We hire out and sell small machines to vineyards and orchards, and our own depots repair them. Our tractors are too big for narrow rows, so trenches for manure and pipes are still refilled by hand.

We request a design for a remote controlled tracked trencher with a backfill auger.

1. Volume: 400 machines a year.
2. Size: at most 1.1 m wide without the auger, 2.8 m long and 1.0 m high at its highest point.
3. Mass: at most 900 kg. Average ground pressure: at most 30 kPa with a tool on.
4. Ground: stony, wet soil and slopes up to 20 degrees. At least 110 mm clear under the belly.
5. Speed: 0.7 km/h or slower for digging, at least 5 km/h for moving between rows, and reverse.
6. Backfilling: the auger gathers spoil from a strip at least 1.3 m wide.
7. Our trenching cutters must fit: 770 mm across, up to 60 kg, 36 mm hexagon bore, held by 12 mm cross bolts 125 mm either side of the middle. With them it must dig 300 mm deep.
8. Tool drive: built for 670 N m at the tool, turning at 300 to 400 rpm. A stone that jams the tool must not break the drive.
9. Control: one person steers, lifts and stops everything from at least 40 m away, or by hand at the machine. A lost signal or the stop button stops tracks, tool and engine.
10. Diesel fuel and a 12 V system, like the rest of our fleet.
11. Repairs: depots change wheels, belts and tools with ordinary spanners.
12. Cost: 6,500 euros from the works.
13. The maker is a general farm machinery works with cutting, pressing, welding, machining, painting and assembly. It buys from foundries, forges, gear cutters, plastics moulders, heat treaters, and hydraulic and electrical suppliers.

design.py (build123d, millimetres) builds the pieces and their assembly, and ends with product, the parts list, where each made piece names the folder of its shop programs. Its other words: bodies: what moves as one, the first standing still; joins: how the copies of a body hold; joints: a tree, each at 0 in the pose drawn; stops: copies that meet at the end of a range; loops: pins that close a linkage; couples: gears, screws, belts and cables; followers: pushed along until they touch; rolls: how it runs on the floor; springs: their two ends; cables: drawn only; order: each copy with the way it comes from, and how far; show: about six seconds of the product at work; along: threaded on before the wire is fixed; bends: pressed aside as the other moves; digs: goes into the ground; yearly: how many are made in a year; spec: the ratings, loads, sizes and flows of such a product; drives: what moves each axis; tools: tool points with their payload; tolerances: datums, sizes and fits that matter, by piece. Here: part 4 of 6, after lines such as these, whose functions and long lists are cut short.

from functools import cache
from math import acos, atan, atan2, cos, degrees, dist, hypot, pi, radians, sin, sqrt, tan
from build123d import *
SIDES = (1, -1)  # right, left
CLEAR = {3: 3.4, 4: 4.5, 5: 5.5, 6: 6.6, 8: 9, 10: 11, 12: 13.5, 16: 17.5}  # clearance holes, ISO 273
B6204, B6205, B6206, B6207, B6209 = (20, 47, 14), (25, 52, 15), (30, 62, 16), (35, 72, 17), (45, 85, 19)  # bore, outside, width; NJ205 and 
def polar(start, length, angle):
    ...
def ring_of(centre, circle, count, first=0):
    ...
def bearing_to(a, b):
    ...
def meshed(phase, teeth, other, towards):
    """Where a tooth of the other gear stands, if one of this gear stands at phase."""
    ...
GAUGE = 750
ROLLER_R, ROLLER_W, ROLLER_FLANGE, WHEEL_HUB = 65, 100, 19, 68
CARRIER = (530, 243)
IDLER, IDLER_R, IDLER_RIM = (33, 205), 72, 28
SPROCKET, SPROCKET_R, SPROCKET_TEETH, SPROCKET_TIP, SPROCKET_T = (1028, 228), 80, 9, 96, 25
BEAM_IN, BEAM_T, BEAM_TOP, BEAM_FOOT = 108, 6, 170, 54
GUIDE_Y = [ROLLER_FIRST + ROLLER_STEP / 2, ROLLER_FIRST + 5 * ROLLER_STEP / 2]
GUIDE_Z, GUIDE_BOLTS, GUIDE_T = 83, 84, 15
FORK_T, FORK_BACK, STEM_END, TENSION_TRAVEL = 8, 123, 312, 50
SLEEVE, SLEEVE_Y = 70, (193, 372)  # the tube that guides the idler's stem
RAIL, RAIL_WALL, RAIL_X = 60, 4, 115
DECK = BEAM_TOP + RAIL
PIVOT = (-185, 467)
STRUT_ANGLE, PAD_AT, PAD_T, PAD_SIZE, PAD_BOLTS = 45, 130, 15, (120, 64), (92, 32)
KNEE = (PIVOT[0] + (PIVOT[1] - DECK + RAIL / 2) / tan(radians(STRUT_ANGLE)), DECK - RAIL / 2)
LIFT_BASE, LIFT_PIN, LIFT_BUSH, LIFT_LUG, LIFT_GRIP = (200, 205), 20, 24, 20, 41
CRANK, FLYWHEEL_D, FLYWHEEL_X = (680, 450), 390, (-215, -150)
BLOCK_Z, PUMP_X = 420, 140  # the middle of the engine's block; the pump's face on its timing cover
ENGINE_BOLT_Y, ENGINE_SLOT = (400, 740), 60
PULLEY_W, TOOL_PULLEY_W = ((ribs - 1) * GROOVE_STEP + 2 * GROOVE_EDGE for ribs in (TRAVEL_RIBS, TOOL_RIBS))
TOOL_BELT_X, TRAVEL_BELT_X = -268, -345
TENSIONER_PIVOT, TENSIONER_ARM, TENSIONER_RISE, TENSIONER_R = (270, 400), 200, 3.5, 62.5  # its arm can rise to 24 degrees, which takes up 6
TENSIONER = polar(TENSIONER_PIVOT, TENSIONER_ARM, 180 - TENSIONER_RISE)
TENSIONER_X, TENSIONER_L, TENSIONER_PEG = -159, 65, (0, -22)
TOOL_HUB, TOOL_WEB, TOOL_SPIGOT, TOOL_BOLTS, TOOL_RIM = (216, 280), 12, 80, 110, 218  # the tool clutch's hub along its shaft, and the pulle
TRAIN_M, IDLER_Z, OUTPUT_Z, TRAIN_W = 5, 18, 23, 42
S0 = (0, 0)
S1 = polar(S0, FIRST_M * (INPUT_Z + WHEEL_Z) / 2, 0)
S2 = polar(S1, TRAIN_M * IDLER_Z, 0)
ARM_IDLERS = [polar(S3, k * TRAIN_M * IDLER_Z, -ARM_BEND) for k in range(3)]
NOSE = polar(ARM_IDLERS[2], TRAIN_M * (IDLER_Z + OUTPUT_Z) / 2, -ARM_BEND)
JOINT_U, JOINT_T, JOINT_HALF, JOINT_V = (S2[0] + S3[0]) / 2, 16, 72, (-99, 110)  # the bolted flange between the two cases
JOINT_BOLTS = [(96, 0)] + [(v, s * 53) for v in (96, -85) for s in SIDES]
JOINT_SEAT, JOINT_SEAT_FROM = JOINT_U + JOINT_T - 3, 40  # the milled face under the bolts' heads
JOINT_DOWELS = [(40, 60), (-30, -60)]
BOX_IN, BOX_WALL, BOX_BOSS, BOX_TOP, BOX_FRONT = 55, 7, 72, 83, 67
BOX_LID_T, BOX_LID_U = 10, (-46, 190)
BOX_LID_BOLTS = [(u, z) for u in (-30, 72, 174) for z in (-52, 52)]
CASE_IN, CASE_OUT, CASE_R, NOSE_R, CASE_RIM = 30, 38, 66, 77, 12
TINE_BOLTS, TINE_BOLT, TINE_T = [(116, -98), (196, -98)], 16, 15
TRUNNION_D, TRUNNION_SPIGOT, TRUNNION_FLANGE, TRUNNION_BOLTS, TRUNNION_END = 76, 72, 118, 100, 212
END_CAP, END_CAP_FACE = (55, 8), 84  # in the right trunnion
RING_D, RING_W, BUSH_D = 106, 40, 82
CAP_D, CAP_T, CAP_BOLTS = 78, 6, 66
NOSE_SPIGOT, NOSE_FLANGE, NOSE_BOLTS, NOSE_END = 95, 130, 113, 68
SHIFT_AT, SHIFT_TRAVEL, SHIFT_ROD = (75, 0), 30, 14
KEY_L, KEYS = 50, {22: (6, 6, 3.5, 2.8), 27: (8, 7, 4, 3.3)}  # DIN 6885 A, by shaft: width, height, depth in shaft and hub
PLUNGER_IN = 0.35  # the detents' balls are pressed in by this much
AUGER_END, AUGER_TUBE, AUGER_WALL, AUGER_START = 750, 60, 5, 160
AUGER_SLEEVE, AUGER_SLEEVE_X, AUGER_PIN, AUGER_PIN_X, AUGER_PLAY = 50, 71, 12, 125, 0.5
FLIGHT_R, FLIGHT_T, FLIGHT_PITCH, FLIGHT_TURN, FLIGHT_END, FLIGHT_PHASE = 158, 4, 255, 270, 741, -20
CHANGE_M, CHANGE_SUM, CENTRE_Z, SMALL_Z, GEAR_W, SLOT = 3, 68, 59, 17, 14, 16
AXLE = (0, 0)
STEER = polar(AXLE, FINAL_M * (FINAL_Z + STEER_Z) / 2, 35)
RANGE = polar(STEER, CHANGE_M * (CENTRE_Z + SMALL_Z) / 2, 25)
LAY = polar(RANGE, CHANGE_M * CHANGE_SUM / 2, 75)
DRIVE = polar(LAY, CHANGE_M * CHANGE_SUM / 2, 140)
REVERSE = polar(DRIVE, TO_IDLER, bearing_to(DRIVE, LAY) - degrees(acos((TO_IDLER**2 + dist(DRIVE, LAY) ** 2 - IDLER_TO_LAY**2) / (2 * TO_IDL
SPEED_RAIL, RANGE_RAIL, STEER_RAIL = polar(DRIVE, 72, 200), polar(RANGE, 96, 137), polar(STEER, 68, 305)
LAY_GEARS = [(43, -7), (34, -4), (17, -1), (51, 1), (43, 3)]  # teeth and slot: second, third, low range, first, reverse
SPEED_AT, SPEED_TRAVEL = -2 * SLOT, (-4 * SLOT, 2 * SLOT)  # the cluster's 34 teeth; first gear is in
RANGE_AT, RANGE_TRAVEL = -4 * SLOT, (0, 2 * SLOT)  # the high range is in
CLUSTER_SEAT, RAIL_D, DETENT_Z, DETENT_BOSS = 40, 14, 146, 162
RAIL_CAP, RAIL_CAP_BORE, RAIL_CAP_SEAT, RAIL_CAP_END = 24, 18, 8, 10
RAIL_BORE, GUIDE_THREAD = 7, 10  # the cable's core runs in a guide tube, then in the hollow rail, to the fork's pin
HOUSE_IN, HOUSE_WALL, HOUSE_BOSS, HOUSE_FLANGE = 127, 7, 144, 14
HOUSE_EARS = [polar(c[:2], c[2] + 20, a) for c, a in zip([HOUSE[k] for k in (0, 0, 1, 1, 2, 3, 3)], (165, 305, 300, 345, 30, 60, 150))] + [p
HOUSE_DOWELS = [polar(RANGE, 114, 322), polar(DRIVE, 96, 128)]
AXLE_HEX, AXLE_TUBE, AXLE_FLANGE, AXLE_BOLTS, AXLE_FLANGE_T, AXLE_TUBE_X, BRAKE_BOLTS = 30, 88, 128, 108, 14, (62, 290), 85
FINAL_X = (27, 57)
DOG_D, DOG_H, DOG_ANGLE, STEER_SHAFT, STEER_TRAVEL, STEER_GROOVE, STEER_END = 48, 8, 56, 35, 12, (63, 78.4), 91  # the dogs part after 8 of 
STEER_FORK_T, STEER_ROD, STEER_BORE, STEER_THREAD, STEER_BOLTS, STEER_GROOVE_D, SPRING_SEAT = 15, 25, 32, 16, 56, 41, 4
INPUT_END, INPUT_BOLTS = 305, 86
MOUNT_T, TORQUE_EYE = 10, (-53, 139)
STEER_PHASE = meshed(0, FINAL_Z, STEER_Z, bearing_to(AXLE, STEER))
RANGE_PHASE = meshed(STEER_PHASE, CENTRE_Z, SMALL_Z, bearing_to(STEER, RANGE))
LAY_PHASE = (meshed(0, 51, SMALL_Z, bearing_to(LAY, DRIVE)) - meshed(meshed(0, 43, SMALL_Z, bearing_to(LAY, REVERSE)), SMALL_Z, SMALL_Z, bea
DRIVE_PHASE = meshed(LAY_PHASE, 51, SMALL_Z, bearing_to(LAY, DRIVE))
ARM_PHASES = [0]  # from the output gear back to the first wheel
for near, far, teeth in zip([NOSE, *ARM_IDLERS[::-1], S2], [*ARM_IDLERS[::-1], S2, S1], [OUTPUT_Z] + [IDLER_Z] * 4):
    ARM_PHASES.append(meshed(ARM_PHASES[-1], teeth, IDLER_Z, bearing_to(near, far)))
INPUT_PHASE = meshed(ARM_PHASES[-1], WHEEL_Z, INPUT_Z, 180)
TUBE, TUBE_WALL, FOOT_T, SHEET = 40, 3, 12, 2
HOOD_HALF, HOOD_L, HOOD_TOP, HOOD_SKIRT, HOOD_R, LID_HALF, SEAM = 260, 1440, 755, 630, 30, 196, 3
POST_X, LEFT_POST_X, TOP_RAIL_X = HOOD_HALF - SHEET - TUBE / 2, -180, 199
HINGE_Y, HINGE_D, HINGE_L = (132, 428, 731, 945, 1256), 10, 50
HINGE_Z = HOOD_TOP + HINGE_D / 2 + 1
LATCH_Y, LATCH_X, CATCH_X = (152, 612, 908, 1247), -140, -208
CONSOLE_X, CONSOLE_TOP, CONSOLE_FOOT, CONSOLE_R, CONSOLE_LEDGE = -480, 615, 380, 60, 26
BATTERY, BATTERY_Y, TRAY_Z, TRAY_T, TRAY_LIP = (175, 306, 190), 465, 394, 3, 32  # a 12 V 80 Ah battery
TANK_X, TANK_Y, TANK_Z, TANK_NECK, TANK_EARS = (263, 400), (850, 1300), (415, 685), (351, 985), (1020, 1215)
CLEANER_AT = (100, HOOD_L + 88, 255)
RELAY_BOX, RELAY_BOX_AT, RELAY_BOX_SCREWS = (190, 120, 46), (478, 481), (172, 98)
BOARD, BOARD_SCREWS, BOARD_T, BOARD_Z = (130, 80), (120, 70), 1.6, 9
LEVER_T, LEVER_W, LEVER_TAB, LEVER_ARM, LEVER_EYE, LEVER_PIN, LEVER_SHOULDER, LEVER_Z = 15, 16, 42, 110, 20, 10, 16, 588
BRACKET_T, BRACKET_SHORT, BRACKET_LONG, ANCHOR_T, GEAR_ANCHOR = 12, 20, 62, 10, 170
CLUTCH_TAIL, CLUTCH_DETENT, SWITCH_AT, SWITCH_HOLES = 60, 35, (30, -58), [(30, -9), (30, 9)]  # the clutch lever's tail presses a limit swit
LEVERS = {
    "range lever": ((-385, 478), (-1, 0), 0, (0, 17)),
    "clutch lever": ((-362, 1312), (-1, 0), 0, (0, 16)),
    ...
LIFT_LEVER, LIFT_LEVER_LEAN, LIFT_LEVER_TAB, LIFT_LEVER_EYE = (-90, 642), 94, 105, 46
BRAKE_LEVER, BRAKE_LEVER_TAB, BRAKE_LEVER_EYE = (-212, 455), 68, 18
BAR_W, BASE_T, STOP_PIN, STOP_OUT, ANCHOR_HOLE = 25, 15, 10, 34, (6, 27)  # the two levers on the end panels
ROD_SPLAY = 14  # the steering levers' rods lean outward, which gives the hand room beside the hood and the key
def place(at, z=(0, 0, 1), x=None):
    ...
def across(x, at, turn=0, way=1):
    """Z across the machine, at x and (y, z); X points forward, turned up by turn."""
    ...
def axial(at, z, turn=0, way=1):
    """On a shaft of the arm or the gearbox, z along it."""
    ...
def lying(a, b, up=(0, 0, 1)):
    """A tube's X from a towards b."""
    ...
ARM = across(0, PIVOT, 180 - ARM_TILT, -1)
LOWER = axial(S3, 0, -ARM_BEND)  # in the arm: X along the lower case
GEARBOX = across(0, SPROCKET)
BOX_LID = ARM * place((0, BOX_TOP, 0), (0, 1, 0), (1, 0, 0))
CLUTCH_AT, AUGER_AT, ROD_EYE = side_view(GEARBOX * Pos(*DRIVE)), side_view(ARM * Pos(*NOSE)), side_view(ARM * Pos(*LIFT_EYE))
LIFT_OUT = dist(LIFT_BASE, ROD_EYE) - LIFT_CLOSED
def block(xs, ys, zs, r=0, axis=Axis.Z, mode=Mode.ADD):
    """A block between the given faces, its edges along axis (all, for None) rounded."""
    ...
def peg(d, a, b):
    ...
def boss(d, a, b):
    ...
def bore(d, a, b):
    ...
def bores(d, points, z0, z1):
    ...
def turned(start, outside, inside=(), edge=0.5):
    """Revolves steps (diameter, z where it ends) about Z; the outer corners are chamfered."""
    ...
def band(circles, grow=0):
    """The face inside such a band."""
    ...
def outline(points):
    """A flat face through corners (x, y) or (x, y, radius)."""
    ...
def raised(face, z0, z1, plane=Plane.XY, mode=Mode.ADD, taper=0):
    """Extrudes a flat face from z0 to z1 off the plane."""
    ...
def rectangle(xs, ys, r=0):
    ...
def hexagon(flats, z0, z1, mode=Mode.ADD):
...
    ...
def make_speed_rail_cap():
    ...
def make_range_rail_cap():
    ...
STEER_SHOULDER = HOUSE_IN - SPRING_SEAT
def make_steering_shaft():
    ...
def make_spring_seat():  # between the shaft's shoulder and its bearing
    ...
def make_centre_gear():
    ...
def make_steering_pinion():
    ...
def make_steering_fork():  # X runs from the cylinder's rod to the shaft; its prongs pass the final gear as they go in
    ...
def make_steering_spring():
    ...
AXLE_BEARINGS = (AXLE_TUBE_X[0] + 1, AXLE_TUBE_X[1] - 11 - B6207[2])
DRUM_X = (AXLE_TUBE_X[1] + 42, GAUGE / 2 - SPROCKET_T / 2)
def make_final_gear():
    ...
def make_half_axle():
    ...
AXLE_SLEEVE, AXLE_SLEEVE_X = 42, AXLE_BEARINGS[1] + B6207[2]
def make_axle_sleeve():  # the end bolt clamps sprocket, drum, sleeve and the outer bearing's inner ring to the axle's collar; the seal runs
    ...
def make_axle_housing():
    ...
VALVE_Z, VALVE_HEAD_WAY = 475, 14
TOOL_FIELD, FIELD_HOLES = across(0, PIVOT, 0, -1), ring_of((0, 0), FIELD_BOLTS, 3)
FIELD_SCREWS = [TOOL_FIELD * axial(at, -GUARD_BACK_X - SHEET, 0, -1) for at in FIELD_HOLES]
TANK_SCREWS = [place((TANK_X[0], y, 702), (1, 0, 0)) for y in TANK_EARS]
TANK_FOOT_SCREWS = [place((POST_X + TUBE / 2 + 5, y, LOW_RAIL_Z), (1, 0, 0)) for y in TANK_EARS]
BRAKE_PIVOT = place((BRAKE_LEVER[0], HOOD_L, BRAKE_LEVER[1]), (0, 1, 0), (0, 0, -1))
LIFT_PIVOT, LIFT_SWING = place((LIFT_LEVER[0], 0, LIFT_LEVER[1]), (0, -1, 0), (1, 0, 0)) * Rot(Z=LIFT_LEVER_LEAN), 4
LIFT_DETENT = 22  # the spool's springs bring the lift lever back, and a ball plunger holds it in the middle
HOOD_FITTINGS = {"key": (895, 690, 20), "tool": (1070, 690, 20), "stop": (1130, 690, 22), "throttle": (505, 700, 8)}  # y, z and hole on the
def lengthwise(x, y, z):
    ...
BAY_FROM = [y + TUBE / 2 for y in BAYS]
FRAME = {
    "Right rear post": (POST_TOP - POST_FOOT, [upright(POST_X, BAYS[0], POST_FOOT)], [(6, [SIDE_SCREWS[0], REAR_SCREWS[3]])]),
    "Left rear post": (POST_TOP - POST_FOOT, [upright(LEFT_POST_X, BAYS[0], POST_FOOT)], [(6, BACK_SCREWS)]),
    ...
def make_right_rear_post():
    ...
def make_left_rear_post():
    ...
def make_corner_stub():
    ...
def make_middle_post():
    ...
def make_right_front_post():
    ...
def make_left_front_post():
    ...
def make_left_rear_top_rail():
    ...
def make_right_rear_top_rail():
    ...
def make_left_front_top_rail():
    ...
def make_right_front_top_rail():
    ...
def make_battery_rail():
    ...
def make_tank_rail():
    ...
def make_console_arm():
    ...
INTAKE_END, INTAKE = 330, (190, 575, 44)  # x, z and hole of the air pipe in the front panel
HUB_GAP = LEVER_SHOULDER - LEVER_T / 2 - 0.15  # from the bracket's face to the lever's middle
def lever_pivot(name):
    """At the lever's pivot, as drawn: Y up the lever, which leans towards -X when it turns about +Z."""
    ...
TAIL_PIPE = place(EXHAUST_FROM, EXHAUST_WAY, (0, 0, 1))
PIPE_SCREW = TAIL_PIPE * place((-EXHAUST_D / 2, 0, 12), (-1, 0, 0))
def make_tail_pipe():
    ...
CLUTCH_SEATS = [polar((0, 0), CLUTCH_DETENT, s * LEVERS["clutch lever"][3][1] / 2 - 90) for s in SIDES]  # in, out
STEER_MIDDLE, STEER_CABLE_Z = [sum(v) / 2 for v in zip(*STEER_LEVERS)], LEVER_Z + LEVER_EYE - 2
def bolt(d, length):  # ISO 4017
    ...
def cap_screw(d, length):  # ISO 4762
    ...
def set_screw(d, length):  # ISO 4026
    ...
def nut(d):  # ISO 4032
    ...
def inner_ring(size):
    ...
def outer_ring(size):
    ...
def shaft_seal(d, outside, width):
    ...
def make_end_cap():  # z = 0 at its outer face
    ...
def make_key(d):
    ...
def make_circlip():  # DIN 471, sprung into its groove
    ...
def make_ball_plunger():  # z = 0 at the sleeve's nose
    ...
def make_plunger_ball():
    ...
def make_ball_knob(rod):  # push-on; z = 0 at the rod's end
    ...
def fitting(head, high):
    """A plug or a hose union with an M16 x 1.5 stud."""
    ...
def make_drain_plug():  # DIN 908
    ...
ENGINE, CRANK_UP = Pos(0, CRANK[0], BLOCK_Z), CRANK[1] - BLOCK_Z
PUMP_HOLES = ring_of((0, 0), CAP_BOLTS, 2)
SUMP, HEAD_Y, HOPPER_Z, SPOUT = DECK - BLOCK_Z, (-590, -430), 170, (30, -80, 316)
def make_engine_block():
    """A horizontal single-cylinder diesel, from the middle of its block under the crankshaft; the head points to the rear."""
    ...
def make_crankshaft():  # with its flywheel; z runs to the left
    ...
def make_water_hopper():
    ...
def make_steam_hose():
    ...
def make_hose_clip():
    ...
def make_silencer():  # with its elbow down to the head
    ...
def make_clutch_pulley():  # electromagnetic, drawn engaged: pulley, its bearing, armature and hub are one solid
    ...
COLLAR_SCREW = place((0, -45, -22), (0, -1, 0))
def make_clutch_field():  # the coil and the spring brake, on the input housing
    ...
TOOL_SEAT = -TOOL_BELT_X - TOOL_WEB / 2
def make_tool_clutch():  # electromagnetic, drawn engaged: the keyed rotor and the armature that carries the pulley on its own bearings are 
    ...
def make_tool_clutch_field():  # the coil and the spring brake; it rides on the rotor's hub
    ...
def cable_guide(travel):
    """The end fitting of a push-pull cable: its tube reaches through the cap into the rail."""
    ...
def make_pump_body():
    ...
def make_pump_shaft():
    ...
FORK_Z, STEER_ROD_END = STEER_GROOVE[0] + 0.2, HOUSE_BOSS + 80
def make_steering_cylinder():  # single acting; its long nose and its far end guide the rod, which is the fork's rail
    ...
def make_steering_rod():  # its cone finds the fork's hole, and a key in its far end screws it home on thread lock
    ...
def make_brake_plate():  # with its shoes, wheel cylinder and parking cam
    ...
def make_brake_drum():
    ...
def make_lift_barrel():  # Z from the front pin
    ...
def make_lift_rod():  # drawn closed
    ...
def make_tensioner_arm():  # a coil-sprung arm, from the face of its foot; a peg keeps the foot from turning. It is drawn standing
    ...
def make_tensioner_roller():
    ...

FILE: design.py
def make_battery():
    w, l, h = BATTERY
    with BuildPart() as battery:
        block((0, w - 10), (-l / 2, l / 2), (0, h - 22), 5)
        block((0, w), (-l / 2 + 6, l / 2 - 6), (0, 12))  # B13 foot ledge
        block((0, w - 6), (-l / 2 - 1, l / 2 + 1), (h - 24, h), 4, None)
        for s in SIDES:
            boss(18, (35, s * 125, h), (35, s * 125, h + 18))
        block((w / 2, w / 2 + 16), (-115, 115), (h, h + 7), 3, Axis.Y)  # handle
        chamfer(battery.edges().group_by(Axis.Z)[0], 2.5)
    return battery.part


def battery_terminal(long):  # in its boot
    with BuildPart() as terminal:
        block((-14, 14), (-long, 16), (0, 22), 5)
        bores(18, [(0, 0)], 0, 18)
    return terminal.part


def make_fuel_tank():  # from the middle of its inner face
    deep, long, high = (b - a for a, b in (TANK_X, TANK_Y, TANK_Z))
    middle = (sum(TANK_Y) / 2, sum(TANK_Z) / 2)
    with BuildPart() as tank:
        block((0, deep), (-long / 2, long / 2), (-high / 2, high / 2), 24, None)
        block((deep / 2 + 8, deep / 2 + 11), (-long / 2 - 3, long / 2 + 3), (-high / 2 - 3, high / 2 + 3), 26, Axis.X)  # seam
        for k in range(-3, 4):
            for ys in ((-long / 2 + 38, -22), (22, long / 2 - 38)) if k % 2 else ((-long / 2 + 38, long / 2 - 38),):
                block((deep - 6, deep + 4), ys, (k * 30 - 7, k * 30 + 7), 3.5, None)
        neck = (TANK_NECK[0] - TANK_X[0], TANK_NECK[1] - middle[0])
        boss(38, (*neck, 0), (*neck, high / 2 + 38))
        boss(12, (40, 180, 0), (40, 180, -high / 2 - 22))
        for screws, x, d in ((TANK_SCREWS, -3, CLEAR[8]), (TANK_FOOT_SCREWS, -5, CLEAR[6])):
            for at in (s.position for s in screws):
                y, z = at.Y - middle[0], at.Z - middle[1]
                raised(band([(y, z, 14), (y, 0.65 * z, 14)]), x, 0, Plane.YZ)
                bore(d, (x, y, z), (0, y, z))
    return tank.part


def make_fuel_cap():
    with BuildPart() as cap:
        turned(-10, [(50, 2), (62, 15)], [(38, 0), (0, 15)], 2)
        bores(8, ring_of((0, 0), 68, 10), 0, 15)
    return cap.part


def make_air_cleaner():  # oil bath below, pre-cleaner on top
    back = HOOD_L - CLEANER_AT[1]
    pipe = (INTAKE[0] - CLEANER_AT[0], INTAKE[1] - CLEANER_AT[2])
    with BuildPart() as cleaner:
        with BuildSketch(Plane.XZ):
            add(outline([(0, 0), (68, 0, 14), (68, 78), (74, 78, 2), (74, 92, 2), (70, 92), (70, 215, 16), (28, 215), (28, 255), (58, 255, 2), (58, 270), (42, 325, 10), (0, 325)]))
        revolve(axis=Axis.Z)
        block((-55, 55), (back, -45), (148, 182), 4, Axis.Y)
        corner = (pipe[0], back + 30, pipe[1])
        for a, b in (((30, -20, 170), (pipe[0], back + 30, 190)), ((pipe[0], back + 30, 190), corner), (corner, (pipe[0], back - 25, pipe[1]))):
            boss(40, a, b)
        for at in ((pipe[0], back + 30, 190), corner):
            add(Solid.make_sphere(21, Plane(at)))
        for s in SIDES:
            block((s * 72, s * 79), (-7, 7), (45, 110))  # clips
            bore(8, (s * 40, back, 420 - CLEANER_AT[2]), (s * 40, back + 18, 420 - CLEANER_AT[2]))
    return cleaner.part


def hinge_half(side):
    """Along Y, from the hinge's middle: the fixed half (1) has its tail and pin on the hood, the other (-1) on the lid."""
    drop = HOOD_TOP - HINGE_Z
    with BuildPart() as half:
        tail = [(0, 0, HINGE_D / 2), (3, drop, 0), (10, drop, 0)] if side > 0 else [(0, 0, HINGE_D / 2), (-10, drop, 0), (-3, drop, 0)]
        raised(band(tail), side * 0.1, side * HINGE_L / 2, Plane.XZ)
        add(peg(5 + 0.1 * (side < 0), (0, -1, 0), (0, 18, 0)), mode=Mode.ADD if side > 0 else Mode.SUBTRACT)
    return half.part


LATCH_PIVOT_Z = 9


def make_latch_base():  # from under its pivot; it reaches to -X
    with BuildPart() as base:
        block((-34, 6), (-8, 8), (0, 1.5))
        for s in SIDES:
            block((-6, 6), (s * 6.5, s * 8), (0, LATCH_PIVOT_Z + 4), 2, Axis.Y)
        boss(3, (0, -10, LATCH_PIVOT_Z), (0, 10, LATCH_PIVOT_Z))
        bores(4.1, [(-12, 0), (-26, 0)], 0, 2)
    return base.part


def make_latch_lever():  # lever and bail as one
    reach = CATCH_X - LATCH_X
    with BuildPart() as lever:
        for s in SIDES:
            block((-45, 4), (s * 8.2, s * 10), (4, LATCH_PIVOT_Z + 4), 3, Axis.Y)
        block((-42, -9), (-9, 9), (LATCH_PIVOT_Z + 2.5, LATCH_PIVOT_Z + 4))
        raised(Face(rectangle((reach - 9, -30), (-12.5, 12.5), 6).outer_wire(), [rectangle((reach - 6, -33), (-9.5, 9.5), 3).outer_wire()]), 2, 5)
        bore(3.1, (0, -11, LATCH_PIVOT_Z), (0, 11, LATCH_PIVOT_Z))
    return lever.part


def make_latch_catch():
    with BuildPart() as catch:
        block((-16, 7), (-9, 9), (0, 2), 3)
        block((-6, 6), (-6, 6), (0, 8), 3)
        bores(CLEAR[5], [(0, 0)], 0, 8)
    return catch.part


def panel_unit(thread, steps):
    """A switch in the hood's side: z = 0 on the sheet's outside."""
    turned(-34, [(thread - 3, -12), (thread, 0), *steps], edge=0)


def panel_nut(d):
    with BuildPart() as ring:
        hexagon(d + 5, 0, 4)
        bores(d, [(0, 0)], 0, 4)
    return ring.part


def make_key_switch():
    with BuildPart() as switch:
        panel_unit(HOOD_FITTINGS["key"][2], [(30, 8)])
        block((-11, 11), (-1.5, 1.5), (8, 32), 1)
    return switch.part


def make_tool_switch():
    with BuildPart() as switch:
        panel_unit(HOOD_FITTINGS["tool"][2], [(28, 5), (10, 13), (24, 20)])
        fillet(switch.edges().group_by(Axis.Z)[-1], 3)
    return switch.part


SWITCH_T, SWITCH_OUT, SWITCH_TRAVEL = 16, 8.5, 5


def make_lever_switch():  # from the face that its plunger leaves, along -X
    with BuildPart() as switch:
        block((0, 40), (-15, 15), (0, SWITCH_T), 2)
        bore(8.1, (0, 0, SWITCH_T / 2), (15 + SWITCH_TRAVEL, 0, SWITCH_T / 2))
        bore(11, (13, 0, SWITCH_T / 2), (15 + SWITCH_TRAVEL, 0, SWITCH_T / 2))
        bores(CLEAR[4], SWITCH_HOLES, 0, SWITCH_T)
    return switch.part


def make_switch_plunger():
    with BuildPart() as plunger:
        boss(8, (-SWITCH_OUT, 0, SWITCH_T / 2), (15, 0, SWITCH_T / 2))
        boss(10.8, (13, 0, SWITCH_T / 2), (15, 0, SWITCH_T / 2))
    return plunger.part


def make_stop_button():
    with BuildPart() as button:
        panel_unit(HOOD_FITTINGS["stop"][2], [(28, 10), (18, 16), (38, 26)])
        fillet(button.edges().group_by(Axis.Z)[-1], 6)
    return button.part


def make_throttle():
    with BuildPart() as throttle:
        turned(-12, [(8, 0), (36, 20)], edge=0)
        raised(band([(0, 0, 12), (-62, 38, 5)]), 12, 17)
        raised(band([(0, 0, 10), (45, 12, 5)]), 4, 12)
    return throttle.part


GLAND_Z = 32
RELAY_GLANDS = {name: (end, up) for end, names in ((-1, ("receiver", "engine", "valves", "tool clutch")), (1, ("key", "tool switch", "lever switch", "travel clutch"))) for name, up in zip(names, (30, 10, -10, -30))}


def make_relay_box():  # z from the console's wall
    long, high, deep = RELAY_BOX
    with BuildPart() as box:
        block((-long / 2, long / 2), (-high / 2, high / 2), (0, deep - 3), 8)
        block((3 - long / 2, long / 2 - 3), (3 - high / 2, high / 2 - 3), (3, deep), 5, mode=Mode.SUBTRACT)
        for sizes, post, d, top in ((RELAY_BOX_SCREWS, 14, 5, deep - 3), (BOARD_SCREWS, 7, 3, BOARD_Z)):
            corners = [(a * sizes[0] / 2, b * sizes[1] / 2) for a in SIDES for b in SIDES]
            add([peg(post, (*at, 0), (*at, top)) for at in corners])
            bores(d, corners, 1.5 * (d == 3), top)
        add([peg(7, (4, s * 26, 0), (4, s * 26, BOARD_Z)) for s in SIDES])  # rests under the middle terminals
        for end, up in RELAY_GLANDS.values():
            boss(18, (end * (long / 2 - 2), up, GLAND_Z), (end * (long / 2 + 16), up, GLAND_Z))
            bore(8.5, (end * (long / 2 - 4), up, GLAND_Z), (end * (long / 2 + 16), up, GLAND_Z))
    return box.part


def make_relay_box_lid():
    long, high, deep = RELAY_BOX
    with BuildPart() as cover:
        block((-long / 2, long / 2), (-high / 2, high / 2), (deep - 3, deep), 8)
        bores(CLEAR[5], [(a * RELAY_BOX_SCREWS[0] / 2, b * RELAY_BOX_SCREWS[1] / 2) for a in SIDES for b in SIDES], 0, deep)
    return cover.part


def make_receiver():  # stands on the low rail, where the frame is open to the radio
    with BuildPart() as receiver:
        block((-17, 17), (-62, 62), (0, 4), 5)
        block((-19, 19), (-42, 42), (0, 110), 6, None)
        boss(9, (0, 20, 100), (0, 20, 175))
        bores(CLEAR[6], [(0, s * 52) for s in SIDES], 0, 4)
    return receiver.part


# ---------------------------------------------------------------- where the pieces stand
def gearbox(at, z=0, turn=0, way=1):
    return GEARBOX * axial(at, z, turn, way)


def arm(at, z=0, turn=0, way=1):
    return ARM * axial(at, z, turn, way)


def both_axles(z, turn=0):
    return [gearbox(AXLE, s * z, turn, s) for s in SIDES]


def holes_of(places, points, z):
    return [p * Pos(*at, z) for p in places for at in points]


def at_each(piece, places):
    return [p * piece for p in places]


FLIP = Rot(X=180)
TRACK_X = [s * GAUGE / 2 for s in SIDES]
WHEEL_BEARINGS = [p * Pos(Z=z) for p in WHEEL_PLACES for z in (WHEEL_SEAT, -WHEEL_SEAT - B6204[2])]
WHEEL_SIDES = [p * turn for p in WHEEL_PLACES for turn in (Pos(), FLIP)]
AXLE_BOLT_PLACES = [p * turn * Pos(Z=BEAM_IN / 2 + (BEAM_T if k < 10 else FORK_T)) for k, p in enumerate(WHEEL_PLACES) for turn in (Pos(), FLIP)]
GUIDE_PLACES = [across(x + s * BEAM_IN / 2, (y, GUIDE_Z), 90 + 90 * s, -s) for s in SIDES for x in TRACK_X for y in GUIDE_Y]
TENSION_TIP, TENSION_SCREW = STEM_END + FORK_T, 120

GEARBOX_CAPS = [gearbox(at, s * HOUSE_BOSS, 0, s) for s in SIDES for at in CAPPED]
STEER_BEARINGS = [gearbox(STEER, s * HOUSE_IN, 0, s) for s in SIDES]
GEARBOX_BEARINGS = [gearbox(at, s * HOUSE_IN, 0, s) for s in SIDES for at in (RANGE, LAY)] + [gearbox(DRIVE, HOUSE_IN), gearbox(DRIVE, -INPUT_BEARING, 0, -1)]
AXLE_BEARING_PLACES = [gearbox(AXLE, s * z, 0, s) for s in SIDES for z in AXLE_BEARINGS]
TRAVEL_INPUT = gearbox(DRIVE, 0, DRIVE_PHASE, -1)
TO_DRIVE, TO_RANGE = bearing_to(LAY, DRIVE), bearing_to(LAY, RANGE)
RAILS = [gearbox(SPEED_RAIL, 0, bearing_to(SPEED_RAIL, DRIVE)), gearbox(RANGE_RAIL, 0, bearing_to(RANGE_RAIL, RANGE))]
RAIL_CAPS = [[gearbox(at, cap_floor(s), 0, s) for s in SIDES] for at in DETENT_WAYS]
CAP_ENDS = [[cap * Pos(Z=high - low + RAIL_CAP_END) for cap in caps] for caps, (low, high) in zip(RAIL_CAPS, (SPEED_TRAVEL, RANGE_TRAVEL))]
CLUTCH_FIELD = gearbox(DRIVE, -INPUT_END, 0, -1)
PUMP = across(PUMP_X, CRANK, 90)
STEER_PLACES = [gearbox(STEER_RAIL, 0, 125 - 90 * s, s) for s in SIDES]
BRAKE_PLACES = [gearbox(AXLE, 0, 90 - 90 * s, s) for s in SIDES]
DETENTS = [GEARBOX * place((*polar(at, 7.75 - PLUNGER_IN, way), DETENT_Z), (*polar((0, 0), -1, way), 0)) for at, way in DETENT_WAYS.items()]
DETENTS += [SHIFT_CRANK * Pos(SHIFT_DETENT, 0, SHIFT_T + 0.67 - PLUNGER_IN) * FLIP, LIFT_PIVOT * Pos(0, LIFT_DETENT, BASE_T + HUB_GAP - LEVER_T / 2 - 0.67 + PLUNGER_IN)]


def lay_gears(count):
    return [gearbox(LAY, slot * SLOT, LAY_PHASE) for z, slot in LAY_GEARS if z == count]


def lay_spacers(*gears):
    return [gearbox(LAY, LAY_GEARS[k][1] * SLOT + GEAR_W / 2 + 0.05) for k in gears]


ARM_SHAFTS = [arm(S1, 0, ARM_PHASES[5]), arm(S2, 0, ARM_PHASES[4])]
ARM_CAPS = [arm(at, s * BOX_BOSS, 0, s) for s in SIDES for at in (S1, S2)]
CAPS = [*GEARBOX_CAPS, *ARM_CAPS, gearbox(DRIVE, HOUSE_BOSS)]
ARM_BEARINGS = [arm(at, s * BOX_IN, 0, s) for s in SIDES for at in (S1, S2)]
IDLER_BEARINGS = [arm(at, s * (TRAIN_W / 2 - B6205[2] + 0.1), 0, s) for at in ARM_IDLERS for s in SIDES]
INPUT_BEARINGS = [arm(S0, OUTER_BEARING), arm(S0, -BOX_IN, 0, -1)]  # balls beside the pulley, rollers beside the pinion
NOSE_PLACES = [arm(NOSE, 0, 6, s) for s in SIDES]
NOSE_BEARINGS = [p * Pos(Z=CASE_IN) for p in NOSE_PLACES]
TOOL_INPUT = arm(S0, 0, INPUT_PHASE)
SHIFT_END = polar(polar((SHIFT_BEND, SHIFT_RISE + 9), SHIFT_BEND, 90 + SHIFT_LEAN), SHIFT_LENGTH, SHIFT_LEAN)
AUGER_PLACES = [arm(NOSE, 0, 0, -s) for s in SIDES]
AUGER_PINS = [p * place((0, AUGER_SLEEVE / 2, AUGER_PIN_X), (0, 1, 0), (1, 0, 0)) for p in AUGER_PLACES]
LIFT_WAY = Vector(0, ROD_EYE[0] - LIFT_BASE[0], ROD_EYE[1] - LIFT_BASE[1]).normalized()
LIFT = place((0, *LIFT_BASE), LIFT_WAY, Vector(1, 0, 0).cross(LIFT_WAY))
LIFT_PINS = [across(0, at) for at in (LIFT_BASE, ROD_EYE)]


def flights(s):
    return [across(s * (FLIGHT_END - k * FLIGHT_PITCH * FLIGHT_TURN / 360), AUGER_AT, 180 + FLIGHT_PHASE + k * FLIGHT_TURN, s) for k in (3, 2, 1)]


END_WASHERS = [*both_axles(DRUM_X[1] + SPROCKET_T), *(p * FLIP for p in both_axles(FINAL_X[0])), TOOL_INPUT * Pos(Z=TOOL_HUB[1]), *(arm(at, -CASE_OUT, 0, -1) for at in ARM_IDLERS)]
ENGINE_FEET = [place((s * RAIL_X, y, DECK - RAIL_WALL), (0, 0, -1)) for s in SIDES for y in ENGINE_BOLT_Y]
FLYWHEEL = across(FLYWHEEL_X[0], CRANK, 0, -1)
HUBS = {name: lever_pivot(name) for name in LEVERS} | {"brake lever": BRAKE_PIVOT * Pos(Z=BASE_T + HUB_GAP), "lift lever": LIFT_PIVOT * Pos(Z=BASE_T + HUB_GAP)}
BRACKETS = {name: HUBS[name] * Rot(Z=-LEVERS[name][2]) * Pos(Z=-HUB_GAP) for name in LEVERS}
LONG_ANCHORS = {"range lever": BRACKET_LONG + ANCHOR_T, "gear lever": GEAR_ANCHOR + ANCHOR_T}  # from the pivot to the anchor's far face
LEVER_SWITCH = BRACKETS["clutch lever"] * Pos(*SWITCH_AT)
DETENTS += [HUBS["clutch lever"] * Pos(*CLUTCH_SEATS[0], PLUNGER_IN - LEVER_T / 2 - 0.67)]

STEER_ANCHOR = place((STEER_MIDDLE[0], STEER_MIDDLE[1] + BRACKET_SHORT + ANCHOR_T, STEER_CABLE_Z), (0, -1, 0), (1, 0, 0))
PANEL_ANCHORS = [BRAKE_PIVOT * place((36, 0, BASE_T), (1, 0, 0), (0, 1, 0)), place((LIFT_LEVER[0] - LIFT_LEVER_EYE + ANCHOR_HOLE[0], 0, 582), (0, 0, -1), (1, 0, 0))]
LONG_LEVERS = ("range lever", "clutch lever", "right steering lever", "left steering lever")


def up_lever(name, length=0):
    if "steering" in name:
        return Pos(*LEVERS[name][0], LEVER_Z + LEVER_TAB) * Rot(Y=-ROD_SPLAY) * Pos(Z=length)
    return HUBS[name] * place((0, {"lift lever": LIFT_LEVER_TAB, "brake lever": BRAKE_LEVER_TAB}.get(name, LEVER_TAB) + length, 0), (0, 1, 0))


def on_hood(name):
    return place((-HOOD_HALF, *HOOD_FITTINGS[name][:2]), (-1, 0, 0), (0, 1, 0))


BEHIND = Pos(Z=-SHEET) * FLIP
HINGE_X = LID_HALF + SEAM / 2
VALVE = Pos(LEFT_POST_X, BAY_FROM[0], VALVE_Z)
RELAY = place((CONSOLE_X + SHEET, *RELAY_BOX_AT), (1, 0, 0), (0, 1, 0))


def corners(size):
    return [(a * size[0] / 2, b * size[1] / 2) for a in SIDES for b in SIDES]


if __name__ == "__main__":
    assembly = Compound(children=[
        *at_each(make_track_beam(), [Pos(x, 0) for x in TRACK_X]),  # Track beam
        CROSS_PLACES[0] * make_rear_cross_member(),  # Rear cross member-1
        CROSS_PLACES[1] * make_front_cross_member(),  # Front cross member-1
        *at_each(make_engine_rail(), [lengthwise(s * RAIL_X, RAIL_FROM, KNEE[1]) for s in SIDES]),  # Engine rail
        *at_each(make_rail_stub(), [lengthwise(s * RAIL_X, *KNEE) for s in SIDES]),  # Rail stub
        *at_each(make_strut(), [lying((s * RAIL_X, *STRUT_TOP), (s * RAIL_X, *KNEE)) for s in SIDES]),  # Strut
        *at_each(make_strut_pad(), PAD_PLACES),  # Strut pad
        *at_each(make_gusset(), [across(x, (0, 0)) for x in (GUSSET_X, -OUTRIGGER_X)]),  # Gusset
        OUTRIGGER_PLACES[0] * make_right_outrigger(),  # Right outrigger-1
        OUTRIGGER_PLACES[1] * make_left_outrigger(),  # Left outrigger-1
        across(-LIFT_LUG / 2, LIFT_BASE) * make_cylinder_lug(),  # Cylinder lug-1
        *at_each(make_gearbox_mount(), [across(x, SPROCKET) for x in (MOUNT_X, -MOUNT_X - MOUNT_T)]),  # Gearbox mount
        GEARBOX * Pos(Z=HOUSE_FLANGE) * make_torque_stay(),  # Torque stay-1
        across(TENSIONER_X, TENSIONER_PIVOT) * make_tensioner_post(),  # Tensioner post-1
        *at_each(make_tension_sleeve(), [lengthwise(x, SLEEVE_Y[0], IDLER[1]) for x in TRACK_X]),  # Tension sleeve
        *at_each(make_tension_plate(), [place((x, SLEEVE_Y[1], IDLER[1]), (0, 1, 0), (1, 0, 0)) for x in TRACK_X]),  # Tension plate
        *at_each(make_carrier_bracket(), [Pos(x, CARRIER[0], BEAM_TOP) for x in TRACK_X]),  # Carrier bracket
        *at_each(make_track_guide(), GUIDE_PLACES),  # Track guide
        *at_each(bolt(8, 20), holes_of([p * FLIP for p in GUIDE_PLACES], ring_of((0, 0), GUIDE_BOLTS, 2), BEAM_T)),  # Guide bolt
        *at_each(make_idler_fork(), [Pos(x, *IDLER) for x in TRACK_X]),  # Idler fork
        *at_each(make_idler_stem(), [lengthwise(x, FORK_BACK + FORK_T, IDLER[1]) for x in TRACK_X]),  # Idler stem
        *at_each(make_stem_plate(), [place((x, TENSION_TIP, IDLER[1]), (0, -1, 0), (1, 0, 0)) for x in TRACK_X]),  # Stem plate
        *at_each(bolt(16, TENSION_SCREW), [place((x, TENSION_TIP + TENSION_SCREW, IDLER[1]), (0, 1, 0)) for x in TRACK_X]),  # Tension screw
        *at_each(nut(16), [place((x, SLEEVE_Y[1] + PAD_T, IDLER[1]), (0, 1, 0)) for x in TRACK_X]),  # Tension lock nut
        *at_each(make_track_roller(), WHEEL_PLACES[:10]),  # Track roller
        *at_each(make_idler_wheel(), WHEEL_PLACES[10:]),  # Idler wheel
        *at_each(make_wheel_axle(), WHEEL_PLACES),  # Wheel axle
        *at_each(inner_ring(B6204), WHEEL_BEARINGS),  # Wheel bearing inner ring
        *at_each(outer_ring(B6204), WHEEL_BEARINGS),  # Wheel bearing outer ring
        *at_each(plain_ring(*SEAL_RING, 0.3), [p * Pos(Z=WHEEL_SEAT + B6204[2]) for p in WHEEL_SIDES]),  # Wheel sleeve
        *at_each(shaft_seal(SEAL_RING[0], B6204[1], 7), [p * Pos(Z=ROLLER_W / 2 - 1) * FLIP for p in WHEEL_SIDES]),  # Wheel seal
        *at_each(plain_ring(*WHEEL_WASHER), AXLE_BOLT_PLACES),  # Wheel washer
        *at_each(bolt(12, 30), [p * Pos(Z=WHEEL_WASHER[2]) for p in AXLE_BOLT_PLACES]),  # Wheel bolt
        *at_each(make_sprocket(), both_axles(DRUM_X[1])),  # Sprocket
        *at_each(make_rubber_track(), [across(x, (0, 0)) for x in TRACK_X]),  # Rubber track

        GEARBOX * make_right_gearbox_half(),  # Right gearbox half-1
        GEARBOX * make_left_gearbox_half(),  # Left gearbox half-1
        *at_each(cap_screw(10, 25), holes_of([GEARBOX], HOUSE_EARS, HOUSE_FLANGE)),  # Gearbox screw
        *at_each(plain_ring(8, 0, 18, 0.5), holes_of([GEARBOX], HOUSE_DOWELS, -9) + [ARM * place((JOINT_U - 9, v, z), (1, 0, 0)) for v, z in JOINT_DOWELS]),  # Dowel
        *at_each(make_bearing_cap(), CAPS),  # Bearing cap
        *at_each(bolt(6, 16), holes_of(CAPS, CAP_HOLES, CAP_T)),  # Cap bolt
        *at_each(inner_ring(B6205), GEARBOX_BEARINGS),  # Gearbox bearing inner ring
        *at_each(outer_ring(B6205), GEARBOX_BEARINGS),  # Gearbox bearing outer ring
        *at_each(inner_ring(B6205), STEER_BEARINGS),  # Steering bearing inner ring
        *at_each(outer_ring(B6205), STEER_BEARINGS),  # Steering bearing outer ring
        gearbox(DRIVE, 0, 65, -1) * make_input_housing(),  # Input housing-1
        *at_each(bolt(8, 20), holes_of([gearbox(DRIVE, 0, 65, -1)], ring_of((0, 0), INPUT_BOLTS, 4), HOUSE_BOSS + 10)),  # Input housing bolt
        gearbox(DRIVE, 1 - INPUT_END) * shaft_seal(25, 40, 7),  # Input seal-1
        TRAVEL_INPUT * make_travel_input_shaft(),  # Travel input shaft-1
        TRAVEL_INPUT * place((22 / 2 - KEYS[22][2], 0, -TRAVEL_BELT_X), (1, 0, 0), (0, 0, 1)) * make_key(22),  # Clutch key-1
        TOOL_INPUT * place((27 / 2 - KEYS[27][2], 0, TOOL_KEY_Z), (1, 0, 0), (0, 0, 1)) * make_key(27),  # Pulley key-1
        TRAVEL_INPUT * Pos(Z=-TRAVEL_BELT_X) * make_clutch_pulley(),  # Clutch pulley-1
        CLUTCH_FIELD * make_clutch_field(),  # Clutch field-1
        CLUTCH_FIELD * COLLAR_SCREW * set_screw(8, 12),  # Collar screw-1
        TRAVEL_INPUT * Pos(Z=CLUTCH_Z + PULLEY_W) * plain_ring(30, 8.4, 3),  # Clutch washer-1
        TRAVEL_INPUT * Pos(Z=CLUTCH_Z + PULLEY_W + 3) * bolt(8, 20),  # Clutch bolt-1
        PUMP * make_pump_body(),  # Pump body-1
        across(PUMP_X, CRANK) * make_pump_shaft(),  # Pump shaft-1
        *at_each(cap_screw(6, 20), holes_of([PUMP], PUMP_HOLES, 10)),  # Pump screw
        gearbox(DRIVE, SPEED_AT, DRIVE_PHASE) * make_speed_sleeve(),  # Speed sleeve-1
        gearbox(DRIVE, SPEED_AT - SLOT, meshed(LAY_PHASE, 43, 25, TO_DRIVE)) * make_ring_gear_25(),  # Ring gear 25-1
        *at_each(make_ring_gear_34(), [gearbox(DRIVE, SPEED_AT, meshed(LAY_PHASE, 34, 34, TO_DRIVE)), gearbox(RANGE, RANGE_AT, meshed(LAY_PHASE, 34, 34, TO_RANGE))]),  # Ring gear 34
        gearbox(RANGE, RANGE_AT + SLOT, meshed(LAY_PHASE, 17, 51, TO_RANGE)) * make_ring_gear_51(),  # Ring gear 51-1
        gearbox(RANGE, RANGE_AT, RANGE_PHASE) * make_range_sleeve(),  # Range sleeve-1
        gearbox(LAY, 0, LAY_PHASE) * make_layshaft(),  # Layshaft-1
        *at_each(make_fixed_gear_17(), lay_gears(17)),  # Fixed gear 17
        *at_each(make_fixed_gear_34(), lay_gears(34)),  # Fixed gear 34
        *at_each(make_fixed_gear_43(), lay_gears(43)),  # Fixed gear 43
        *at_each(make_fixed_gear_51(), lay_gears(51)),  # Fixed gear 51
        gearbox(LAY, 0.05 - HOUSE_IN) * make_end_spacer(),  # End spacer-1
        *at_each(make_long_spacer(), lay_spacers(0, 1) + [arm(at, s * (TRAIN_W / 2 + 0.05), 0, s) for at, s in ((S1, 1), (S2, 1), (S2, -1))]),  # Long spacer
        *at_each(make_short_spacer(), lay_spacers(2, 3)),  # Short spacer
        *at_each(make_wide_spacer(), lay_spacers(4)),  # Wide spacer
        gearbox(RANGE, 0, RANGE_PHASE) * make_range_shaft(),  # Range shaft-1
        gearbox(RANGE, 0, RANGE_PHASE) * make_range_pinion(),  # Range pinion-1
        gearbox(RANGE, OUTPUT_PIN_Z, RANGE_PHASE) * place((0, -20, 0), (0, 1, 0)) * plain_ring(6, 3.6, 40),  # Pinion spring pin-1
        gearbox(REVERSE, REVERSE_Z, meshed(LAY_PHASE, 43, SMALL_Z, bearing_to(LAY, REVERSE))) * make_reverse_idler(),  # Reverse idler-1
        gearbox(REVERSE, REVERSE_Z + FACE[0] + 1) * plain_ring(20, REVERSE_PIN + 0.08, 30),  # Reverse bush-1
        gearbox(REVERSE) * make_reverse_pin(),  # Reverse pin-1
        RAILS[0] * make_speed_rail(),  # Speed rail-1
        RAILS[1] * make_range_rail(),  # Range rail-1
        RAILS[0] * Pos(Z=FORK_PINS[0]) * make_speed_fork(),  # Speed fork-1
        RAILS[1] * Pos(Z=FORK_PINS[1]) * make_range_fork(),  # Range fork-1
        *at_each(make_speed_rail_cap(), RAIL_CAPS[0]),  # Speed rail cap
        *at_each(make_range_rail_cap(), RAIL_CAPS[1]),  # Range rail cap
        *at_each(set_screw(GUIDE_THREAD, 10), [ends[0] * Pos(Z=1) for ends in CAP_ENDS]),  # Cap plug
        CAP_ENDS[0][1] * cable_guide(SPEED_TRAVEL),  # Speed cable guide-1
        CAP_ENDS[1][1] * cable_guide(RANGE_TRAVEL),  # Range cable guide-1
        *at_each(plain_ring(4, 2.4, 28), [rail * axial((0, 0), z, 90) * CROSSWISE for rail, z in zip(RAILS, FORK_PINS)] + SHIFT_PINS),  # Spring pin
        *at_each(make_ball_plunger(), DETENTS[:3]),  # Ball plunger
        *at_each(make_plunger_ball(), [p * Pos(Z=-PLUNGER_IN) for p in DETENTS[:3]]),  # Plunger ball
        *at_each(make_ball_plunger(), DETENTS[3:]),  # Heavy ball plunger
        *at_each(make_plunger_ball(), [p * Pos(Z=-PLUNGER_IN) for p in DETENTS[3:]]),  # Heavy plunger ball
        gearbox(STEER) * make_steering_shaft(),  # Steering shaft-1
        gearbox(STEER, 0, STEER_PHASE) * make_centre_gear(),  # Centre gear-1
        *at_each(make_steering_pinion(), [gearbox(STEER, 0, STEER_PHASE, s) for s in SIDES]),  # Steering pinion
        *at_each(make_steering_spring(), [gearbox(STEER, s * STEER_END, 0, s) for s in SIDES]),  # Steering spring
        *at_each(make_spring_seat(), [gearbox(STEER, s * STEER_SHOULDER, 0, s) for s in SIDES]),  # Spring seat
        *at_each(make_steering_fork(), [gearbox(STEER_RAIL, s * FORK_Z, bearing_to(STEER_RAIL, STEER), s) for s in SIDES]),  # Steering fork
        *at_each(make_steering_cylinder(), STEER_PLACES),  # Steering cylinder
        *at_each(make_steering_rod(), STEER_PLACES),  # Steering rod
        *at_each(cap_screw(6, 16), holes_of(STEER_PLACES, ring_of((0, 0), STEER_BOLTS, 2), HOUSE_BOSS + 6)),  # Steering cylinder screw
        *at_each(make_final_gear(), both_axles(0)),  # Final gear
        *at_each(make_half_axle(), both_axles(0)),  # Half axle
        *at_each(make_axle_housing(), both_axles(0)),  # Axle housing
        *at_each(inner_ring(B6207), AXLE_BEARING_PLACES),  # Axle bearing inner ring
        *at_each(outer_ring(B6207), AXLE_BEARING_PLACES),  # Axle bearing outer ring
        *at_each(make_axle_sleeve(), both_axles(AXLE_SLEEVE_X)),  # Axle sleeve
        *at_each(shaft_seal(AXLE_SLEEVE, 72, 10), [p * FLIP for p in both_axles(AXLE_TUBE_X[1] - 0.5)]),  # Axle seal
        *at_each(cap_screw(10, 30), holes_of(both_axles(0), AXLE_HOLES[:2] + AXLE_HOLES[5:], MOUNT_X)),  # Axle housing screw
        *at_each(cap_screw(10, 40), holes_of(both_axles(0), AXLE_HOLES[2:5], MOUNT_X + MOUNT_T)),  # Mount screw
        gearbox(TORQUE_EYE, HOUSE_FLANGE + MOUNT_T) * cap_screw(12, 25),  # Torque stay screw-1
        *at_each(make_brake_plate(), BRAKE_PLACES),  # Brake plate
        *at_each(make_brake_drum(), both_axles(0)),  # Brake drum
        *at_each(cap_screw(6, 16), holes_of(BRAKE_PLACES, ring_of((0, 0), BRAKE_BOLTS, 4, 45), AXLE_TUBE_X[1] + 6)),  # Brake screw
        gearbox(FILLER_AT, HOUSE_BOSS) * fitting(17, 16),  # Filler plug-1
        gearbox(LEVEL_AT, HOUSE_BOSS) * fitting(18, 9),  # Oil plug-1
        *at_each(make_drain_plug(), [gearbox(DRAIN_AT, HOUSE_BOSS), arm(ARM_DRAIN, -CASE_OUT, 0, -1)]),  # Drain plug
        *at_each(plain_ring(37, 13, 6), END_WASHERS),  # End washer
        *at_each(bolt(12, 25), [p * Pos(Z=6) for p in END_WASHERS]),  # End bolt

        ARM * make_upper_gear_case(),  # Upper gear case-1
        ARM * make_lower_gear_case(),  # Lower gear case-1
        *at_each(bolt(12, 30), [ARM * place((JOINT_SEAT, v, z), (1, 0, 0), (0, 0, 1)) for v, z in JOINT_BOLTS]),  # Joint bolt
        ARM * make_case_cover(),  # Case cover-1
        *at_each(cap_screw(6, 20), [arm(at, -CASE_OUT, 0, -1) for at in COVER_HOLES]),  # Cover screw
        BOX_LID * make_case_lid(),  # Case lid-1
        *at_each(bolt(8, 20), holes_of([BOX_LID], BOX_LID_BOLTS, BOX_LID_T)),  # Lid bolt
        BOX_LID * Pos(*BREATHER_AT, BOX_LID_T) * fitting(17, 55),  # Breather-1
        SHIFT_FOOT * Pos(Z=9) * make_shift_bush(),  # Shift bush-1
        SHIFT_FOOT * Pos(Z=SHIFT_BUSH + 8.5) * FLIP * shaft_seal(SHIFT_ROD, 22, 4),  # Shift seal-1
        SHIFT_FOOT * make_shift_lever(),  # Shift lever-1
        SHIFT_FOOT * place((SHIFT_END[0], 0, SHIFT_END[1]), (cos(radians(SHIFT_LEAN)), 0, sin(radians(SHIFT_LEAN)))) * make_ball_knob(SHIFT_ROD),  # Shift knob-1
        SHIFT_CRANK * make_shift_crank(),  # Shift crank-1
        SHIFT_CRANK * Pos(SHIFT_REACH, 0) * make_shift_pin(),  # Shift pin-1
        arm(S0, 0, 0, -1) * make_right_trunnion(),  # Right trunnion-1
        ARM * make_left_trunnion(),  # Left trunnion-1
        *at_each(cap_screw(8, 20), holes_of([ARM, ARM * FLIP], TRUNNION_HOLES, BOX_BOSS + 10)),  # Trunnion bolt
        *at_each(make_trunnion_bracket(), [across(s * RAIL_X, PIVOT, -STRUT_ANGLE) for s in SIDES]),  # Trunnion bracket
        *at_each(plain_ring(BUSH_D, TRUNNION_D, RING_W, 0.5), [across(s * RING_X, PIVOT, 0, s) for s in SIDES]),  # Trunnion bush
        *at_each(bolt(12, 35), holes_of(PAD_PLACES, PAD_HOLES, PAD_T)),  # Bracket bolt
        TOOL_INPUT * make_tool_input_shaft(),  # Tool input shaft-1
        INPUT_BEARINGS[0] * inner_ring(B6206),  # Input bearing inner ring-1
        INPUT_BEARINGS[0] * outer_ring(B6206),  # Input bearing outer ring-1
        INPUT_BEARINGS[1] * inner_ring(B6206),  # Pinion bearing inner ring-1
        INPUT_BEARINGS[1] * outer_ring(B6206),  # Pinion bearing outer ring-1
        arm(S0, TRUNNION_END - 1, 0, -1) * shaft_seal(30, 47, 7),  # Trunnion seal-1
        arm(S0, -END_CAP_FACE) * make_end_cap(),  # Trunnion end cap-1
        TOOL_INPUT * make_sliding_pinion(),  # Sliding pinion-1
        TOOL_INPUT * Pos(Z=-TOOL_BELT_X) * make_tool_pulley(),  # Tool pulley-1
        *at_each(bolt(8, 25), holes_of([TOOL_INPUT], TOOL_PULLEY_HOLES, TOOL_SEAT + TOOL_WEB)),  # Tool pulley bolt
        TOOL_INPUT * make_tool_clutch(),  # Tool clutch-1
        TOOL_FIELD * make_tool_clutch_field(),  # Tool clutch field-1
        *at_each(bolt(8, 16), FIELD_SCREWS),  # Field bolt
        *at_each(make_arm_shaft(), ARM_SHAFTS),  # Arm shaft
        ARM_SHAFTS[0] * make_first_wheel(),  # First wheel-1
        *at_each(make_train_gear(), ARM_SHAFTS),  # Train gear
        *at_each(inner_ring(B6205), ARM_BEARINGS),  # Arm bearing inner ring
        *at_each(outer_ring(B6205), ARM_BEARINGS),  # Arm bearing outer ring
        *at_each(make_idler_gear(), [arm(at, 0, phase) for at, phase in zip(ARM_IDLERS, ARM_PHASES[3:0:-1])]),  # Idler gear
        *at_each(make_idler_pin(), [arm(at) for at in ARM_IDLERS]),  # Idler pin
        *at_each(make_idler_spacer(), [arm(at, s * (TRAIN_W / 2 + 0.1), 0, s) for s in SIDES for at in ARM_IDLERS]),  # Idler spacer
        *at_each(make_middle_spacer(), [arm(at, B6205[2] - TRAIN_W / 2 - 0.1) for at in ARM_IDLERS]),  # Middle spacer
        *at_each(inner_ring(B6205), IDLER_BEARINGS),  # Idler bearing inner ring
        *at_each(outer_ring(B6205), IDLER_BEARINGS),  # Idler bearing outer ring
        arm(NOSE) * make_output_gear(),  # Output gear-1
        arm(NOSE) * make_output_shaft(),  # Output shaft-1
        *at_each(make_nose_housing(), NOSE_PLACES),  # Nose housing
        *at_each(cap_screw(8, 20), holes_of(NOSE_PLACES, ring_of((0, 0), NOSE_BOLTS, 6), CASE_OUT + 12)),  # Nose screw
        *at_each(inner_ring(B6209), NOSE_BEARINGS),  # Output bearing inner ring
        *at_each(outer_ring(B6209), NOSE_BEARINGS),  # Output bearing outer ring
        *at_each(shaft_seal(45, 62, 8), [p * Pos(Z=NOSE_END - 7) * FLIP for p in NOSE_PLACES]),  # Output seal
        ARM * LOWER * Pos(Z=-TINE_T) * make_tine_shank(),  # Tine shank-1
        ARM * LOWER * place((*TINE_TOE, -TINE_T / 2), (*polar((0, 0), 1, TINE_RAKE + 90), 0), (*polar((0, 0), 1, TINE_RAKE), 0)) * make_tine_point(),  # Tine point-1
        *at_each(bolt(TINE_BOLT, 30), holes_of([ARM * LOWER], TINE_BOLTS, TINE_T)),  # Tine bolt
        *at_each(make_auger_sleeve(), AUGER_PLACES),  # Auger sleeve
        *at_each(make_auger_tube(), [p * Pos(Z=AUGER_START) for p in AUGER_PLACES]),  # Auger tube
        *at_each(make_right_flight(), flights(1)),  # Right flight
        *at_each(make_left_flight(), flights(-1)),  # Left flight
        *at_each(bolt(AUGER_PIN, 65), AUGER_PINS),  # Auger bolt
        *at_each(nut(AUGER_PIN), [p * Pos(Z=-AUGER_SLEEVE) * FLIP for p in AUGER_PINS]),  # Auger nut
        LIFT * make_lift_barrel(),  # Lift barrel-1
        LIFT * Pos(Z=LIFT_OUT) * make_lift_rod(),  # Lift rod-1
        *at_each(make_lift_pin(), LIFT_PINS),  # Lift pin
        *at_each(plain_ring(LIFT_BUSH, LIFT_PIN + 0.12, LIFT_LUG, 0.5), [p * Pos(Z=-LIFT_LUG / 2) for p in LIFT_PINS]),  # Lift bush
        *at_each(make_circlip(), [p * turn * Pos(Z=LIFT_GRIP / 2 + 0.25) for turn in (Pos(), FLIP) for p in LIFT_PINS]),  # Circlip

        ENGINE * make_engine_block(),  # Engine block-1
        across(0, CRANK, 0, -1) * make_crankshaft(),  # Crankshaft-1
        ENGINE * make_water_hopper(),  # Water hopper-1
        ENGINE * make_steam_hose(),  # Steam hose-1
        ENGINE * place((SPOUT[0] - 18, *SPOUT[1:]), (1, 0, 0), (0, 1, 0)) * make_hose_clip(),  # Hose clip-1
        Pos() * make_silencer(),  # Silencer-1
        TAIL_PIPE * make_tail_pipe(),  # Tail pipe-1
        PIPE_SCREW * bolt(6, 12),  # Pipe bolt-1
        *at_each(plain_ring(40, 17, 6), ENGINE_FEET),  # Engine washer
        *at_each(bolt(16, 30), [p * Pos(Z=6) for p in ENGINE_FEET]),  # Engine bolt
        FLYWHEEL * make_engine_pulley(),  # Engine pulley-1
        *at_each(cap_screw(12, 35), holes_of([FLYWHEEL], ENGINE_PULLEY_HOLES, 16)),  # Pulley bolt
        across(TRAVEL_BELT_X, (0, 0)) * make_travel_belt(),  # Travel belt-1
        across(TOOL_BELT_X, (0, 0)) * make_tool_belt(),  # Tool belt-1
        across(TENSIONER_X, TENSIONER_PIVOT) * make_tensioner_arm(),  # Tensioner arm-1
        across(TOOL_BELT_X - TOOL_PULLEY_W / 2, TENSIONER) * make_tensioner_roller(),  # Tensioner roller-1
        across(TENSIONER_X - TENSIONER_L, TENSIONER_PIVOT, 0, -1) * bolt(12, 80),  # Tensioner bolt-1

        *at_each(make_right_rear_post(), FRAME["Right rear post"][1]),  # Right rear post
        *at_each(make_left_rear_post(), FRAME["Left rear post"][1]),  # Left rear post
        *at_each(make_corner_stub(), FRAME["Corner stub"][1]),  # Corner stub
        *at_each(make_middle_post(), FRAME["Middle post"][1]),  # Middle post
        *at_each(make_right_front_post(), FRAME["Right front post"][1]),  # Right front post
        *at_each(make_left_front_post(), FRAME["Left front post"][1]),  # Left front post
        *at_each(make_left_rear_top_rail(), FRAME["Left rear top rail"][1]),  # Left rear top rail
        *at_each(make_right_rear_top_rail(), FRAME["Right rear top rail"][1]),  # Right rear top rail
        *at_each(make_left_front_top_rail(), FRAME["Left front top rail"][1]),  # Left front top rail
        *at_each(make_right_front_top_rail(), FRAME["Right front top rail"][1]),  # Right front top rail
        *at_each(make_battery_rail(), FRAME["Battery rail"][1]),  # Battery rail
        *at_each(make_tank_rail(), FRAME["Tank rail"][1]),  # Tank rail
        *at_each(make_console_arm(), FRAME["Console arm"][1]),  # Console arm
